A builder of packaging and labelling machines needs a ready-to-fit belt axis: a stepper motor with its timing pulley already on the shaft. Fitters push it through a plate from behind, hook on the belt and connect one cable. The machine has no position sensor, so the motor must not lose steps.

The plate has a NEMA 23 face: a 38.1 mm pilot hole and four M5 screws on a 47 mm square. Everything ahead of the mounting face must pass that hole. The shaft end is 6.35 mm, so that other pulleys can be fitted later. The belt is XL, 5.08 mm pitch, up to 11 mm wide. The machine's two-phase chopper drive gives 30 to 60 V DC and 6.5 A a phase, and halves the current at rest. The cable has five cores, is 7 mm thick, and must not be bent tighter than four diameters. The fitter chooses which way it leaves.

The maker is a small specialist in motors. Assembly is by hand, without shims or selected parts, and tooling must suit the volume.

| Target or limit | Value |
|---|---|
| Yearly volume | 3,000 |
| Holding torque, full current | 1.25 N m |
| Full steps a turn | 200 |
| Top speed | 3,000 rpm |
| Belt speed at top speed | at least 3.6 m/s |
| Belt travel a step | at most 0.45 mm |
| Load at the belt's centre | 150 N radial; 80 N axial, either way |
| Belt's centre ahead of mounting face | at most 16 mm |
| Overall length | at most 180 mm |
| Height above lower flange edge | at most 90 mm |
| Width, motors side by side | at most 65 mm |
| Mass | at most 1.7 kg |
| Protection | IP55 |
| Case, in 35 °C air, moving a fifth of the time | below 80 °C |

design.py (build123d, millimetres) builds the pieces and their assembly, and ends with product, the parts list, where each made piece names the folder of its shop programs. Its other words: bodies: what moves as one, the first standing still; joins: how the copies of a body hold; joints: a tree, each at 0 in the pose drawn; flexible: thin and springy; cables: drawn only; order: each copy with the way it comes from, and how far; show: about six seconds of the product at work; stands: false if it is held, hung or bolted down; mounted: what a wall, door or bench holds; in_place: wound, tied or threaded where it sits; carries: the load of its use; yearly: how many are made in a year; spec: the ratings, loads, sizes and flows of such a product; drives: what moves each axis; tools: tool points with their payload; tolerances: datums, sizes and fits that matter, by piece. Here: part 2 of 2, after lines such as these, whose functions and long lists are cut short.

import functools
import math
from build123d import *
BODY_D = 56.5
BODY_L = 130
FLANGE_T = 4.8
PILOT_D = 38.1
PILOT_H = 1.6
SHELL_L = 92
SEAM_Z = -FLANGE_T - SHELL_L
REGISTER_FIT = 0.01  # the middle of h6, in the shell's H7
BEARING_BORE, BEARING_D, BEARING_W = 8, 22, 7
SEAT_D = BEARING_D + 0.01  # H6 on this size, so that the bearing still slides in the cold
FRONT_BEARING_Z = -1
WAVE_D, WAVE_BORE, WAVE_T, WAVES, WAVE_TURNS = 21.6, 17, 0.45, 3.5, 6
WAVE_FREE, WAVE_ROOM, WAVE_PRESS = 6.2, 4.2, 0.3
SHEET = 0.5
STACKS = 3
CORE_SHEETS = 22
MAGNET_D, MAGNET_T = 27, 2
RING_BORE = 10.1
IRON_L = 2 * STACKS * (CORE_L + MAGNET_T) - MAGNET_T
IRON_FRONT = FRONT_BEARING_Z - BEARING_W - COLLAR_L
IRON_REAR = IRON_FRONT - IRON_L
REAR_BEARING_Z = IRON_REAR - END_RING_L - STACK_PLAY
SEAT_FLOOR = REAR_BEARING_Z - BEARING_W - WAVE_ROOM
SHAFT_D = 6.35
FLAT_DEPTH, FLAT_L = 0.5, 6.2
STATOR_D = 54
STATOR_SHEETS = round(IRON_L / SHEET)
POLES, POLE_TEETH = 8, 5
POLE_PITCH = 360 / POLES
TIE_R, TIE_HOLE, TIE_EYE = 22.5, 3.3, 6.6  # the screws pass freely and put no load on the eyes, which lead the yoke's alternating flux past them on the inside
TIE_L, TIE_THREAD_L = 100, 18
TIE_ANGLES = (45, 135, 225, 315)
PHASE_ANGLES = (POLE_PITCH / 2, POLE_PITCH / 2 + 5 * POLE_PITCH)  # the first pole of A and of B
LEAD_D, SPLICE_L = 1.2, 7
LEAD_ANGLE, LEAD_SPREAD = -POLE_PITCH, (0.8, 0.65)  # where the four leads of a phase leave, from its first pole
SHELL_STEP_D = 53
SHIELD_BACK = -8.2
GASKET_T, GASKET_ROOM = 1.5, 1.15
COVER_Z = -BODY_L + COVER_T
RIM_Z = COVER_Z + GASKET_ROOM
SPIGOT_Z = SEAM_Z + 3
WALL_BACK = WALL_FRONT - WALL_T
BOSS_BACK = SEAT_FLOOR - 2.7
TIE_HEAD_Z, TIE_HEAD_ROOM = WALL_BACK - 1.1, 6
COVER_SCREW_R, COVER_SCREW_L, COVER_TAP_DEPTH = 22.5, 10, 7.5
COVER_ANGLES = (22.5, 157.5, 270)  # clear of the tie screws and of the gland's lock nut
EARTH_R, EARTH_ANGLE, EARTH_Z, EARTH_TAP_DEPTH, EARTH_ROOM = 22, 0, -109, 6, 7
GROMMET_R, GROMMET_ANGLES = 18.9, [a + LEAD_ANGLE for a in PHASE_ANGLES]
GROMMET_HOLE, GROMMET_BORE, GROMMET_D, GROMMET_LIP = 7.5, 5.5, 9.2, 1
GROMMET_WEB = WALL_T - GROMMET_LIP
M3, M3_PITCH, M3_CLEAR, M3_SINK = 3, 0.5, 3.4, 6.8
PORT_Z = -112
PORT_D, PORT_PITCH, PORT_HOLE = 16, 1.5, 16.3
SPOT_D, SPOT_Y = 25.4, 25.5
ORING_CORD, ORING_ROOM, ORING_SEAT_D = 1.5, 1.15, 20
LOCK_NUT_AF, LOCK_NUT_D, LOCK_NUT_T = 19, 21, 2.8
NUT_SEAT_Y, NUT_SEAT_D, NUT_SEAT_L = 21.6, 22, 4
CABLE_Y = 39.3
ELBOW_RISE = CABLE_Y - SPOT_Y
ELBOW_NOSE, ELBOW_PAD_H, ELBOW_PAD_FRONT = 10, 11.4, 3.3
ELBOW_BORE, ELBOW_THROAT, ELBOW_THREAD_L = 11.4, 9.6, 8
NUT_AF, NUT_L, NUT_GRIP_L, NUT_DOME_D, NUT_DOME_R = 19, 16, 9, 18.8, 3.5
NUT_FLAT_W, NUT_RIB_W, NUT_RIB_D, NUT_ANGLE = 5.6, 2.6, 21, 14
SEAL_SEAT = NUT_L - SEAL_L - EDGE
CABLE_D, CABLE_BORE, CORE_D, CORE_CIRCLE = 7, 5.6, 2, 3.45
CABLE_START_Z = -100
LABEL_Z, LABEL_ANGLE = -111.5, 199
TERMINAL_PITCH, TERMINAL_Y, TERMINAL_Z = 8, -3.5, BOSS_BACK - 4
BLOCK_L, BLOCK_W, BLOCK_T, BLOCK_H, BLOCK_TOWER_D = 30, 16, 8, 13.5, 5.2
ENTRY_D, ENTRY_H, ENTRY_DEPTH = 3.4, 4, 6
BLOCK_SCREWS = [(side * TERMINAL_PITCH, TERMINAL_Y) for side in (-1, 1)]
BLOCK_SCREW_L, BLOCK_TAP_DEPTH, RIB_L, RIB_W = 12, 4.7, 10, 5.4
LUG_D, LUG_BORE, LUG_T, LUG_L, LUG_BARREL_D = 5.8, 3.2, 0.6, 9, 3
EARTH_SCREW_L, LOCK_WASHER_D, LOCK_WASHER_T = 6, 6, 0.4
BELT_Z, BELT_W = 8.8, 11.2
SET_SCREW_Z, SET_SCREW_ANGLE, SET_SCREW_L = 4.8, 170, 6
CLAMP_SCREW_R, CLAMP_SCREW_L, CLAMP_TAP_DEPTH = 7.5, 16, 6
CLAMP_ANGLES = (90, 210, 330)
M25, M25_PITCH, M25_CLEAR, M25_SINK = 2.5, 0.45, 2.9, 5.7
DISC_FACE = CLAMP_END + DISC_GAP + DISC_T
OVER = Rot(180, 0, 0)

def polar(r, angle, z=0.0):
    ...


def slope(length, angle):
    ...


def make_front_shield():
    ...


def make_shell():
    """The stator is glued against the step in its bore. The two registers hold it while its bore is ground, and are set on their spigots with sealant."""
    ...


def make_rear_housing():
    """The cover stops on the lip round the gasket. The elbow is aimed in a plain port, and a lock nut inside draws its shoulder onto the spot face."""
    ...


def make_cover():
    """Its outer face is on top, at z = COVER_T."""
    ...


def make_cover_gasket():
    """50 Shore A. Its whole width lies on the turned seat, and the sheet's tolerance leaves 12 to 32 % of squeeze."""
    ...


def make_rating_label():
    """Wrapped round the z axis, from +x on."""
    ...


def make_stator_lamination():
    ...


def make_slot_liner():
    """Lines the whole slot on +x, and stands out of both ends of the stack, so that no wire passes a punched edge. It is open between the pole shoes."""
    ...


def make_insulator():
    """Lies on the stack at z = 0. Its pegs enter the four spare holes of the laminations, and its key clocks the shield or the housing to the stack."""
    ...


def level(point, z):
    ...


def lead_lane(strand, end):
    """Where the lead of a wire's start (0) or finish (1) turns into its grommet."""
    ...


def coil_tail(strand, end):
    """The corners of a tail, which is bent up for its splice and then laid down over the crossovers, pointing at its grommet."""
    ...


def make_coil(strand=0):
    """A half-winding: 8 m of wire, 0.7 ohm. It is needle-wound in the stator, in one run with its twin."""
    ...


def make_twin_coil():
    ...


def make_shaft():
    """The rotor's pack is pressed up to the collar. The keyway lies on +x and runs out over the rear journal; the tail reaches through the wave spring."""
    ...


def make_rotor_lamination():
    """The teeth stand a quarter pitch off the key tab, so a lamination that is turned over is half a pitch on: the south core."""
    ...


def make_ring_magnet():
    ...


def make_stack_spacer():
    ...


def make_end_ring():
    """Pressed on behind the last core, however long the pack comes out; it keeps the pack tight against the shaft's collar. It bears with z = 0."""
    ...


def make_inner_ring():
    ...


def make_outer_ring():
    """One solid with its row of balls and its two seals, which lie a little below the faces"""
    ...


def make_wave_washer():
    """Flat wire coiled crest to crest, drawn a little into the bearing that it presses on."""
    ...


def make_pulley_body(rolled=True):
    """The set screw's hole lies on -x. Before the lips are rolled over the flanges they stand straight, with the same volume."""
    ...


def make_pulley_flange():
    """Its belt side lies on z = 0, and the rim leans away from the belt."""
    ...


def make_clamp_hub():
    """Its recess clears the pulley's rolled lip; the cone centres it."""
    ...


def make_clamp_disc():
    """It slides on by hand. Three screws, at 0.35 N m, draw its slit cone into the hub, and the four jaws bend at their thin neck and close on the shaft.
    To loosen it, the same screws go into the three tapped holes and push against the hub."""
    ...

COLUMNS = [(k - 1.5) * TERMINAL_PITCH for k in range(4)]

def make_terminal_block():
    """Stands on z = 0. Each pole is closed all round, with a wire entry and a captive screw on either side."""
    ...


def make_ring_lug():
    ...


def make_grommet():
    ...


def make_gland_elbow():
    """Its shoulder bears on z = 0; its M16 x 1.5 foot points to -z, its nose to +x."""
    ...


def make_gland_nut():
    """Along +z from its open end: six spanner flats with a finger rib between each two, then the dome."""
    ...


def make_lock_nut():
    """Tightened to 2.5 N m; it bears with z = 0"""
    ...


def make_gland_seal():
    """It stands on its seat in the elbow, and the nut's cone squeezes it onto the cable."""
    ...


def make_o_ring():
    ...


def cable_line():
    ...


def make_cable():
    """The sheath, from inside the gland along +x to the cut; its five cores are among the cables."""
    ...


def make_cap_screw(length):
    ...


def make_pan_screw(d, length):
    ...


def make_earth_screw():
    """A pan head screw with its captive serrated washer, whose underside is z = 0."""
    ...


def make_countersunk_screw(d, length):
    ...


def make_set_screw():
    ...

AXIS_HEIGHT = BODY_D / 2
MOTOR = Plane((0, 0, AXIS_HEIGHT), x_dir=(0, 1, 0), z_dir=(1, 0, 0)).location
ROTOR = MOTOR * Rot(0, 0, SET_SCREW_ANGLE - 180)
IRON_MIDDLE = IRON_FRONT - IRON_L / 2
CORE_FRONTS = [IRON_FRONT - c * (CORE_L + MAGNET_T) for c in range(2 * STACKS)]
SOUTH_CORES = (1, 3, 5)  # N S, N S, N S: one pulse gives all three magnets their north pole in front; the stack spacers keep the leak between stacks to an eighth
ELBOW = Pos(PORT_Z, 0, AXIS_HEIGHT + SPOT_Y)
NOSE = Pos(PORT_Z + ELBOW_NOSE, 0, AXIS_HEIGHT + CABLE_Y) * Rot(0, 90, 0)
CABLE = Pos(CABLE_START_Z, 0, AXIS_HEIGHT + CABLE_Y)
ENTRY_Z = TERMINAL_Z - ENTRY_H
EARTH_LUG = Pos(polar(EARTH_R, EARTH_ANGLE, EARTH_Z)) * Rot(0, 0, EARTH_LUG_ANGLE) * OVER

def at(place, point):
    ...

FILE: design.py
def laid(corners, d):
    """Points and directions of a wire in the motor's frame, with its corners bent to a little over three diameters."""
    radius = 3.1 * d
    ways = [(b - a).normalized() for a, b in zip(corners, corners[1:])]
    stations = [(corners[0], ways[0])]
    for corner, come, go in zip(corners[1:], ways, ways[1:]):
        half = come.get_angle(go) / 2
        leg = slope(radius, half)
        crown = corner + (go - come).normalized() * (math.hypot(radius, leg) - radius)
        stations += [(corner - come * leg, come), *[(crown, (come + go).normalized())] * (half > 25), (corner + go * leg, go)]
    stations.append((corners[-1], ways[-1]))
    stations = stations[:1] + [b for a, b in zip(stations, stations[1:]) if (b[0] - a[0]).dot(b[1]) > d / 2]
    return [(at(MOTOR, p), at(MOTOR, way) - MOTOR.position) for p, way in stations]


def lead(stations, d, finish):
    return {"d": d, "finish": finish, "through": [["frame", [round(v, 2) for v in p], [round(v, 3) for v in way]] for p, way in stations]}


# The eight ends: phase, strand, start (0) or finish (1), pole of the terminal block, colour.
WINDING_ENDS = ((0, 0, 0, 3, "brown"), (0, 0, 1, 2, "white"), (0, 1, 0, 3, "black"), (0, 1, 1, 2, "red"),
                (1, 0, 0, 1, "blue"), (1, 0, 1, 0, "grey"), (1, 1, 0, 1, "yellow"), (1, 1, 1, 0, "green"))


def winding_leads():
    """Stranded 0.34 mm2 leads in ETFE, each spliced to its tail under a sleeve. They pass the grommet, run under the terminal block and turn into its lower side."""
    wires = []
    for phase, strand, end, column, colour in WINDING_ENDS:
        tail, lane = (p.rotate(Axis.Z, PHASE_ANGLES[phase]) for p in (coil_tail(strand, end)[-1], lead_lane(strand, end)))
        x = COLUMNS[column] + math.copysign(LEAD_SPREAD[1], COLUMNS[column]) * (-1) ** strand
        turn = Vector(x, TERMINAL_Y - BLOCK_W / 2 - 4 * LEAD_D, BOSS_BACK)
        corners = [tail, lane, level(lane, BOSS_BACK + LEAD_D * (abs(x) > TERMINAL_PITCH)), turn, level(turn, ENTRY_Z), Vector(x, TERMINAL_Y - BLOCK_W / 2 + ENTRY_DEPTH, ENTRY_Z)]
        wires.append(lead(laid(corners, LEAD_D), LEAD_D, colour + " plastic"))
    return wires


def cable_cores():
    """Four motor cores and the earth: from terminal block and lug up the elbow, round its corner and through the sheath to the cut."""
    sheath, wires = cable_line(), []
    face = TERMINAL_Y + BLOCK_W / 2
    starts = [[Vector(x, y, ENTRY_Z) for y in (face - ENTRY_DEPTH, face + 2.2 * CORE_D)] for x in COLUMNS]
    starts.append([at(EARTH_LUG, (x, 0, LUG_BARREL_D / 2 + 0.05)) for x in (LUG_L - 2, LUG_L + 2.5)])
    for start, angle, colour in zip(starts, (162, 234, 306, 18, 90), ("grey", "blue", "white", "brown", "#9acd32")):
        off = polar(CORE_CIRCLE / 2, angle)
        foot = Vector(off.X, SPOT_Y - ELBOW_THREAD_L - (2 if abs(start[1].X) > TERMINAL_PITCH else 1) * CORE_D, PORT_Z + off.Y)
        corners = [*start, foot, Vector(off.X, CABLE_Y - off.Y, foot.Z), Vector(off.X, CABLE_Y - off.Y, CABLE_START_Z)]
        inside = [(at(CABLE, sheath @ (k / 8)) + Vector(0, off.X, -off.Y), sheath % (k / 8)) for k in range(1, 9)]
        wires.append(lead(laid(corners, CORE_D) + inside, CORE_D, colour + " plastic"))
    return wires


if __name__ == "__main__":
    stator_lamination, rotor_lamination = make_stator_lamination(), make_rotor_lamination()
    liner, insulator, coil, twin_coil = make_slot_liner(), make_insulator(), make_coil(), make_twin_coil()
    magnet, stack_spacer, grommet = make_ring_magnet(), make_stack_spacer(), make_grommet()
    inner_ring, outer_ring, pulley_flange = make_inner_ring(), make_outer_ring(), make_pulley_flange()
    tie_screw, block_screw = make_cap_screw(TIE_L), make_pan_screw(M25, BLOCK_SCREW_L)
    cover_screw, clamp_screw = make_countersunk_screw(M3, COVER_SCREW_L), make_countersunk_screw(M25, CLAMP_SCREW_L)
    sheets = [Pos(0, 0, front - k * SHEET) * (OVER if c in SOUTH_CORES else Pos(0, 0, -SHEET)) for c, front in enumerate(CORE_FRONTS) for k in range(CORE_SHEETS)]
    bearings = [Pos(0, 0, z - BEARING_W) for z in (FRONT_BEARING_Z, REAR_BEARING_Z)]

    assembly = Compound(children=[
        MOTOR * make_front_shield(),  # Front shield-1
        MOTOR * make_shell(),  # Shell-1
        MOTOR * make_rear_housing(),  # Rear housing-1
        MOTOR * Pos(0, 0, COVER_Z) * OVER * make_cover(),  # Cover-1
        MOTOR * Pos(0, 0, RIM_Z - (GASKET_ROOM + GASKET_T) / 2) * make_cover_gasket(),  # Cover gasket-1
        *[MOTOR * Pos(polar(COVER_SCREW_R, a, -BODY_L + 0.04)) * OVER * cover_screw for a in COVER_ANGLES],  # Cover screw
        *[MOTOR * Pos(polar(TIE_R, a, TIE_HEAD_Z)) * OVER * tie_screw for a in TIE_ANGLES],  # Tie screw
        MOTOR * Pos(0, 0, LABEL_Z) * Rot(0, 0, LABEL_ANGLE) * make_rating_label(),  # Rating label-1
        *[MOTOR * Pos(0, 0, IRON_FRONT - (k + 1) * SHEET) * stator_lamination for k in range(STATOR_SHEETS)],  # Stator lamination
        *[MOTOR * Pos(0, 0, IRON_MIDDLE) * Rot(0, 0, k * POLE_PITCH) * liner for k in range(POLES)],  # Slot liner
        MOTOR * Pos(0, 0, IRON_FRONT) * insulator,  # Insulator-1
        MOTOR * Pos(0, 0, IRON_REAR) * Rot(0, 180, 0) * insulator,  # Insulator-2
        *[MOTOR * Rot(0, 0, a) * coil for a in PHASE_ANGLES],  # Coil
        *[MOTOR * Rot(0, 0, a) * twin_coil for a in PHASE_ANGLES],  # Twin coil
        *[MOTOR * place * outer_ring for place in bearings],  # Bearing outer ring
        MOTOR * Pos(0, 0, SEAT_FLOOR) * make_wave_washer(),  # Wave washer-1
        ROTOR * make_shaft(),  # Shaft-1
        *[ROTOR * place * rotor_lamination for place in sheets],  # Rotor lamination
        *[ROTOR * Pos(0, 0, z) * magnet for z in CORE_FRONTS[1::2]],  # Ring magnet
        *[ROTOR * Pos(0, 0, z) * stack_spacer for z in CORE_FRONTS[2::2]],  # Stack spacer
        ROTOR * Pos(0, 0, IRON_REAR) * make_end_ring(),  # End ring-1
        *[ROTOR * place * inner_ring for place in bearings],  # Bearing inner ring
        ROTOR * make_pulley_body(),  # Pulley body-1
        ROTOR * Pos(0, 0, BELT_Z) * OVER * pulley_flange,  # Pulley flange-1
        ROTOR * Pos(0, 0, BELT_Z + BELT_W) * pulley_flange,  # Pulley flange-2
        ROTOR * Pos(FLAT_DEPTH - SHAFT_D / 2 - SET_SCREW_L, 0, SET_SCREW_Z) * Rot(0, -90, 0) * make_set_screw(),  # Set screw-1
        ROTOR * make_clamp_hub(),  # Clamp hub-1
        ROTOR * make_clamp_disc(),  # Clamp disc-1
        *[ROTOR * Pos(polar(CLAMP_SCREW_R, a, DISC_FACE - 0.05)) * clamp_screw for a in CLAMP_ANGLES],  # Clamp screw
        *[MOTOR * Pos(polar(GROMMET_R, a, WALL_BACK)) * grommet for a in GROMMET_ANGLES],  # Grommet
        MOTOR * Pos(0, TERMINAL_Y, TERMINAL_Z) * OVER * make_terminal_block(),  # Terminal block-1
        *[MOTOR * Pos(x, y, TERMINAL_Z - BLOCK_T) * OVER * block_screw for x, y in BLOCK_SCREWS],  # Block screw
        MOTOR * EARTH_LUG * make_ring_lug(),  # Ring lug-1
        MOTOR * Pos(polar(EARTH_R, EARTH_ANGLE, EARTH_Z - LUG_T)) * OVER * make_earth_screw(),  # Earth screw-1
        ELBOW * Pos(0, 0, -ORING_ROOM / 2) * make_o_ring(),  # Gland O-ring-1
        ELBOW * make_gland_elbow(),  # Gland elbow-1
        ELBOW * Pos(0, 0, NUT_SEAT_Y - SPOT_Y) * make_lock_nut(),  # Gland lock nut-1
        NOSE * Pos(0, 0, SEAL_SEAT) * make_gland_seal(),  # Gland seal-1
        NOSE * Pos(0, 0, 0.1) * Rot(0, 0, 90 - NUT_ANGLE) * make_gland_nut(),  # Gland nut-1
        CABLE * make_cable(),  # Cable-1
    ])


def copies(name, count):
    return [f"{name}-{k + 1}" for k in range(count)]


def made(name, material, finish, **more):
    return {"folder": name.lower().replace(" ", "_"), "material": material, "finish": finish, **more}


def thread(male, d, pitch, start, end):
    return {"male": male, "d": d, "pitch": pitch, "from": list(start), "to": list(end)}


def fit(d, z, size, **more):
    return {"at": [0, 0, z], "d": d, "size": size, **more}


def registered(d, face_z, z, *fits):
    """A piece that seats on the face at face_z, and is centred by its diameter d at z."""
    return {"datums": [[0, -(BODY_D + STATOR_D) / 4, face_z], [0, -d / 2, z]], "features": list(fits)}


def put(names, way, travel):
    return {"put": [names] if isinstance(names, str) else names, "from": way, "travel": travel}


FRONT, REAR, ABOVE = [1, 0, 0], [-1, 0, 0], [0, 0, 1]
STATOR_PACK = copies("Stator lamination", STATOR_SHEETS)
ROTOR_SHEETS = copies("Rotor lamination", 2 * STACKS * CORE_SHEETS)
PARTINGS = ["Ring magnet-1", "Stack spacer-1", "Ring magnet-2", "Stack spacer-2", "Ring magnet-3"]
ROTOR_PACK = [name for c in range(2 * STACKS) for name in ROTOR_SHEETS[c * CORE_SHEETS:(c + 1) * CORE_SHEETS] + PARTINGS[c:c + 1]]
COILS = [f"{name}-{phase}" for phase in (1, 2) for name in ("Coil", "Twin coil")]
BELT_CENTRE = [BELT_Z + BELT_W / 2, 0, AXIS_HEIGHT]
BLACK = "#1e1f21 paint"
FRONT_REGISTER_Z, REAR_REGISTER_Z = (SHIELD_BACK - FLANGE_T) / 2, (SEAM_Z + SPIGOT_Z) / 2
SEAT_POSITION, REGISTER_POSITION = 0.02, 0.03

product = {
    "name": "Hybrid stepper motor SM 56.3.18 with timing pulley",
    "yearly": 3000,
    "pieces": {
        **{name: made(name, *rest) for name, *rest in (
            ("Front shield", "aluminium A380", BLACK),
            ("Shell", "structural steel S355", BLACK),  # it grows with the stack and the tie screws when hot
            ("Rear housing", "aluminium A380", BLACK),
            ("Cover", "aluminium 5052-H32", "aluminium"),
            ("Cover gasket", "rubber NBR", "black rubber"),
            ("Rating label", "PET", "#a9ada0 plastic"),
            ("Stator lamination", "electrical steel M400-50A", "steel"),  # the strip comes coated on both sides with insulating bonding varnish
            ("Rotor lamination", "electrical steel M400-50A", "steel"),  # the same coated strip
            ("Slot liner", "PET", "#e8e2cf plastic"),  # class F polyester laminate
            ("Insulator", "PA6-GF30 V0", "white plastic"),
            ("Shaft", "stainless steel 303", "stainless steel"),  # cold-drawn bar, non-magnetic
            ("Stack spacer", "aluminium 5052-H32", "aluminium"),
            ("End ring", "aluminium 6061-T6", "aluminium"),
            ("Pulley flange", "steel DC01", "zinc steel"),
            ("Clamp hub", "free-cutting steel 11SMnPb30", "steel"),
            ("Clamp disc", "steel C45", "steel"))},
        **{name: made(name, "copper", "copper", flexible=True) for name in ("Coil", "Twin coil")},  # enamelled wire
        "Pulley body": made("Pulley body", "steel C45", "blackened steel", set=True),
        "Ring magnet": {"bought": f"NdFeB ring magnet N35SH {MAGNET_D} x {RING_BORE} x {MAGNET_T}, oriented axially, supplied unmagnetised", "finish": "nickel", "grams": 7.4},
        "Bearing inner ring": {"bought": "BEARING 608"},  # 608-2RS
        "Bearing outer ring": {"bought": "BEARING 608"},
        "Wave washer": {"bought": f"crest-to-crest wave spring {WAVE_D} x {WAVE_BORE} x {WAVE_T}, {WAVE_TURNS} turns of {WAVES} waves, free height {WAVE_FREE}, 100 N at {WAVE_ROOM}",
                        "material": "spring steel", "finish": "blackened steel", "flexible": True, "grams": 3},
        # Tie, cover, clamp, set and block screws and the gland's lock nut go in with medium thread-locker
        "Tie screw": {"bought": f"long socket head motor screw M3 x {TIE_L}, 8.8", "material": "bolt steel 23MnB4", "finish": "zinc steel", "grams": 6,
                      "threads": [thread(True, M3, M3_PITCH, (0, 0, TIE_THREAD_L - TIE_L), (0, 0, -TIE_L))]},
        "Cover screw": {"bought": f"ISO10642 M3x{COVER_SCREW_L}"},
        "Clamp screw": {"bought": f"ISO10642 M2.5x{CLAMP_SCREW_L}"},
        "Set screw": {"bought": f"ISO4026 M3x{SET_SCREW_L}", "finish": "blackened steel"},
        "Block screw": {"bought": f"ISO7045 M2.5x{BLOCK_SCREW_L}"},
        "Earth screw": {"bought": f"pan head screw M3 x {EARTH_SCREW_L} with captive serrated washer, DIN 6900-4", "material": "cold-heading steel C10C", "finish": "zinc steel", "grams": 0.8,
                        "threads": [thread(True, M3, M3_PITCH, (0, 0, 0), (0, 0, LOCK_WASHER_T - EARTH_SCREW_L))]},
        "Terminal block": {"bought": f"terminal block EN 60998, 4 poles at {TERMINAL_PITCH} mm, 2.5 mm2, 24 A 450 V, T110, captive screws and wire guards",
                           "material": "PA6 V0", "finish": "white plastic", "grams": 9},
        "Ring lug": {"bought": "crimp ring terminal DIN 46234 3-1, 12 A", "material": "copper", "finish": "tin", "grams": 0.3},
        "Grommet": {"bought": f"rubber grommet {GROMMET_BORE} x {GROMMET_HOLE} x {GROMMET_WEB}", "material": "rubber NBR", "finish": "black rubber", "grams": 0.2},
        "Gland O-ring": {"bought": f"ORING {PORT_D}x{ORING_CORD}"},
        "Gland elbow": {"bought": "elbow cable gland M16 x 1.5, IP68, body", "material": "PA6", "finish": "black plastic", "grams": 7,
                        "threads": [thread(True, PORT_D, PORT_PITCH, (0, 0, 0), (0, 0, -ELBOW_THREAD_L)),
                                    thread(True, PORT_D, PORT_PITCH, (ELBOW_NOSE, 0, ELBOW_RISE), (ELBOW_NOSE + ELBOW_THREAD_L, 0, ELBOW_RISE))]},
        "Gland lock nut": {"bought": "cable gland lock nut M16 x 1.5, EN 62444", "material": "brass C360", "finish": "nickel", "grams": 3,
                           "threads": [thread(False, PORT_D, PORT_PITCH, (0, 0, 0), (0, 0, -LOCK_NUT_T))]},
        "Gland nut": {"bought": "cable gland dome nut M16 x 1.5", "material": "PA6", "finish": "black plastic", "grams": 2,
                      "threads": [thread(False, PORT_D, PORT_PITCH, (0, 0, 0), (0, 0, NUT_GRIP_L + 1))]},
        "Gland seal": {"bought": "cable clamp and sealing insert for an M16 gland, 5 to 8 mm", "material": "rubber NBR", "finish": "black rubber", "grams": 0.8},
        "Cable": {"bought": "heat-resistant PVC control cable 5G1, 105 C, 300/500 V", "material": "PVC", "finish": "#b4b6a2 plastic", "flexible": True, "grams": 7},
    },
    # Registers and bearing seats keep the rotor in the middle of its air gap. The stator's bore is ground in line with the registers, as closely as the seats are bored
    "tolerances": {
        "Shell": registered(STATOR_D, SEAM_Z, REAR_REGISTER_Z, fit(STATOR_D, REAR_REGISTER_Z, "H7"), fit(SHELL_STEP_D, FRONT_REGISTER_Z, "H7", position=REGISTER_POSITION)),
        "Front shield": registered(SHELL_STEP_D - REGISTER_FIT, -FLANGE_T, FRONT_REGISTER_Z, fit(SHELL_STEP_D - REGISTER_FIT, FRONT_REGISTER_Z, "js6"),
                                   fit(SEAT_D, FRONT_BEARING_Z - BEARING_W / 2, "H6", position=SEAT_POSITION), fit(PILOT_D, PILOT_H / 2, "h8")),
        "Rear housing": registered(STATOR_D - REGISTER_FIT, SEAM_Z, REAR_REGISTER_Z, fit(STATOR_D - REGISTER_FIT, REAR_REGISTER_Z, "js6"),
                                   fit(SEAT_D, REAR_BEARING_Z - BEARING_W / 2, "H6", position=SEAT_POSITION)),
    },
    "bodies": {
        "frame": ["Front shield-1"],
        "rotor": ["Shaft-1", *ROTOR_PACK, "End ring-1", *copies("Bearing inner ring", 2), "Pulley body-1", *copies("Pulley flange", 2),
                  "Set screw-1", "Clamp hub-1", "Clamp disc-1", *copies("Clamp screw", 3)],
    },
    "joins": [
        *[[a, b, "glue"] for pack in (STATOR_PACK, ROTOR_PACK) for a, b in zip(pack, pack[1:])],
        *[[name, "Shell-1", "glue"] for name in STATOR_PACK],
        *[[name, "Shaft-1", "glue"] for name in ROTOR_SHEETS],
        ["End ring-1", "Shaft-1", "press"],
        # The shell is held between its two spigots by the tie screws, at 0.55 N m; the sealant there is no join
        # Insulators, liners and coils are bonded by the impregnating varnish
        ["Insulator-1", STATOR_PACK[0], "glue"], ["Insulator-2", STATOR_PACK[-1], "glue"],
        *[[name, "Slot liner-3", "glue"] for name in COILS],
        *[[name, "Shaft-1", "press"] for name in copies("Bearing inner ring", 2)],
        *[[name, "Pulley body-1", "stake"] for name in copies("Pulley flange", 2)],
        *[[name, "Rear housing-1", "snap"] for name in copies("Grommet", 2)],
        ["Rating label-1", "Rear housing-1", "glue"],
        ["Clamp disc-1", "Shaft-1", "clamp"],
        ["Cable-1", "Gland seal-1", "clamp"],
    ],
    "joints": [{"name": "shaft", "type": "hinge", "on": "frame", "moves": "rotor", "at": [0, 0, AXIS_HEIGHT], "axis": FRONT}],
    "drives": [{"joint": "shaft", "by": ["Stator lamination-1", "Rotor lamination-1"], "rated": 1.25, "peak": 1.25, "speed": 18000, "brake": False}],
    "tools": [{"on": "Pulley body-1", "at": BELT_CENTRE, "payload_kg": 15}],
    # Supply: a two-phase chopper drive in the machine's cabinet, 30 to 60 V DC, 6.5 A a phase (bipolar parallel), through the 5G1 cable.
    # The fuse and the current limit are the drive's.
    # Phase A: brown core to ends 1 and 3, white core to ends 2 and 4. Phase B: blue core to ends 5 and 7, grey core to ends 6 and 8.
    # The two ends of a pole share a twin ferrule, and each core has a ferrule of its own; they are not drawn
    # Each half-winding: four poles in series, 0.7 ohm, 3.25 A, 16.6 A/mm2. Earth: the green-yellow core, on a screw of its own in the rear housing.
    # Full current in both phases (30 W cold, 38 W hot) is for moves, with the flange on metal; at rest 9 W warm the case by 25 K in still air.
    # The cores run 12 K above the box. The motor has no brake, encoder or sensor; the machine's stop circuit disables the drive.
    "cables": winding_leads() + cable_cores(),
    "order": [
        {"group": "stator", "steps": [
            {"put": STATOR_PACK[:1]},
            *[put(name, REAR, 2) for name in STATOR_PACK[1:]],  # stacked to length on a mandrel, and baked under pressure
            put(copies("Slot liner", POLES), REAR, IRON_L + 4),
            put("Insulator-1", FRONT, 6), put("Insulator-2", REAR, 6),
            *[{"put": [name], "in_place": "wound"} for name in COILS],  # then the leads are spliced on, and all is laced and varnished
            put("Shell-1", FRONT, SHELL_L + 2)]},  # then the bore is ground true to the shell's registers, and washed
        {"group": "rotor", "steps": [
            {"put": ["Shaft-1"]},
            *[put(name, REAR, IRON_L + 19) for name in ROTOR_PACK],  # a comb holds the teeth in line while the glue cures
            put("End ring-1", REAR, 18),  # then the teeth are ground between the shaft's centres, and washed; nothing is magnetic yet
            put(["Bearing inner ring-1", "Bearing outer ring-1"], FRONT, 41), put(["Bearing inner ring-2", "Bearing outer ring-2"], REAR, 13)]},
        {"group": "pulley", "steps": [{"put": ["Pulley body-1"]}, put("Pulley flange-1", REAR, 9), put("Pulley flange-2", FRONT, 4)]},
        # The housing stands on its rim: the spring drops into the seat that pilots it, and the stator's keys find their notches
        {"put": ["Rear housing-1"]},
        put(copies("Grommet", 2), REAR, 30),
        put("Wave washer-1", FRONT, 14),
        put("@stator", FRONT, 8),
        put("@rotor", FRONT, BODY_L),  # in a sleeve of 0.05 film, which is then drawn out
        put("Front shield-1", FRONT, 42),
        put(copies("Tie screw", 4), REAR, BODY_L),  # then the closed motor is magnetised in a coil, with one axial pulse
        put("Gland O-ring-1", ABOVE, 6),
        put("Gland elbow-1", ABOVE, 12),
        {"put": ["Gland lock nut-1"], "path": [[0, 0, -4.3], [-30, 0, 0]]},
        put("Gland seal-1", FRONT, 10),
        put("Gland nut-1", FRONT, 17),
        {"put": ["Cable-1"], "in_place": "threaded"},
        put("Ring lug-1", REAR, 22),
        put("Earth screw-1", REAR, 28),
        put("Terminal block-1", REAR, 18),
        put(copies("Block screw", 2), REAR, 22),
        put("Cover gasket-1", REAR, 4),
        put("Cover-1", REAR, 4),
        put(copies("Cover screw", len(COVER_ANGLES)), REAR, 12),
        put("Rating label-1", [0, -0.65, -0.76], 6),
        put("@pulley", FRONT, 31),
        put("Set screw-1", [0, *tuple(polar(1, SET_SCREW_ANGLE))[:2]], 15),
        put("Clamp hub-1", FRONT, 12),
        put("Clamp disc-1", FRONT, 10),
        put(copies("Clamp screw", 3), FRONT, 18),
    ],
    "show": [{"move": {"shaft": 90}, "seconds": 0.7}, {"move": {"shaft": 180}, "seconds": 0.7}, {"move": {"shaft": 270}, "seconds": 0.7},
             {"move": {"shaft": 900}, "seconds": 2}, {"move": {"shaft": 0}, "seconds": 2.2}],
    "carries": [{"on": ["Pulley body-1"], "newtons": 150}],
    "stands": False,
    "mounted": ["Front shield-1"],
    "spec": {
        "size": [BODY_L + DISC_FACE, BODY_D, AXIS_HEIGHT + CABLE_Y + NUT_RIB_D / 2],
        "grams": 1450,
        "mates": [["Front shield-1", "NEMA 23"]],
        "volts": 60, "watts": 30, "ip": 55,
        "loads": [{"on": "Pulley body-1", "newtons": 150, "way": [0, 0, -1], "at": BELT_CENTRE},
                  {"on": "Pulley body-1", "newtons": 80, "way": FRONT, "at": BELT_CENTRE},
                  {"on": "Pulley body-1", "newtons": 80, "way": REAR, "at": BELT_CENTRE},
                  {"joint": "shaft", "newton_metres": 1.25}],
    },
}
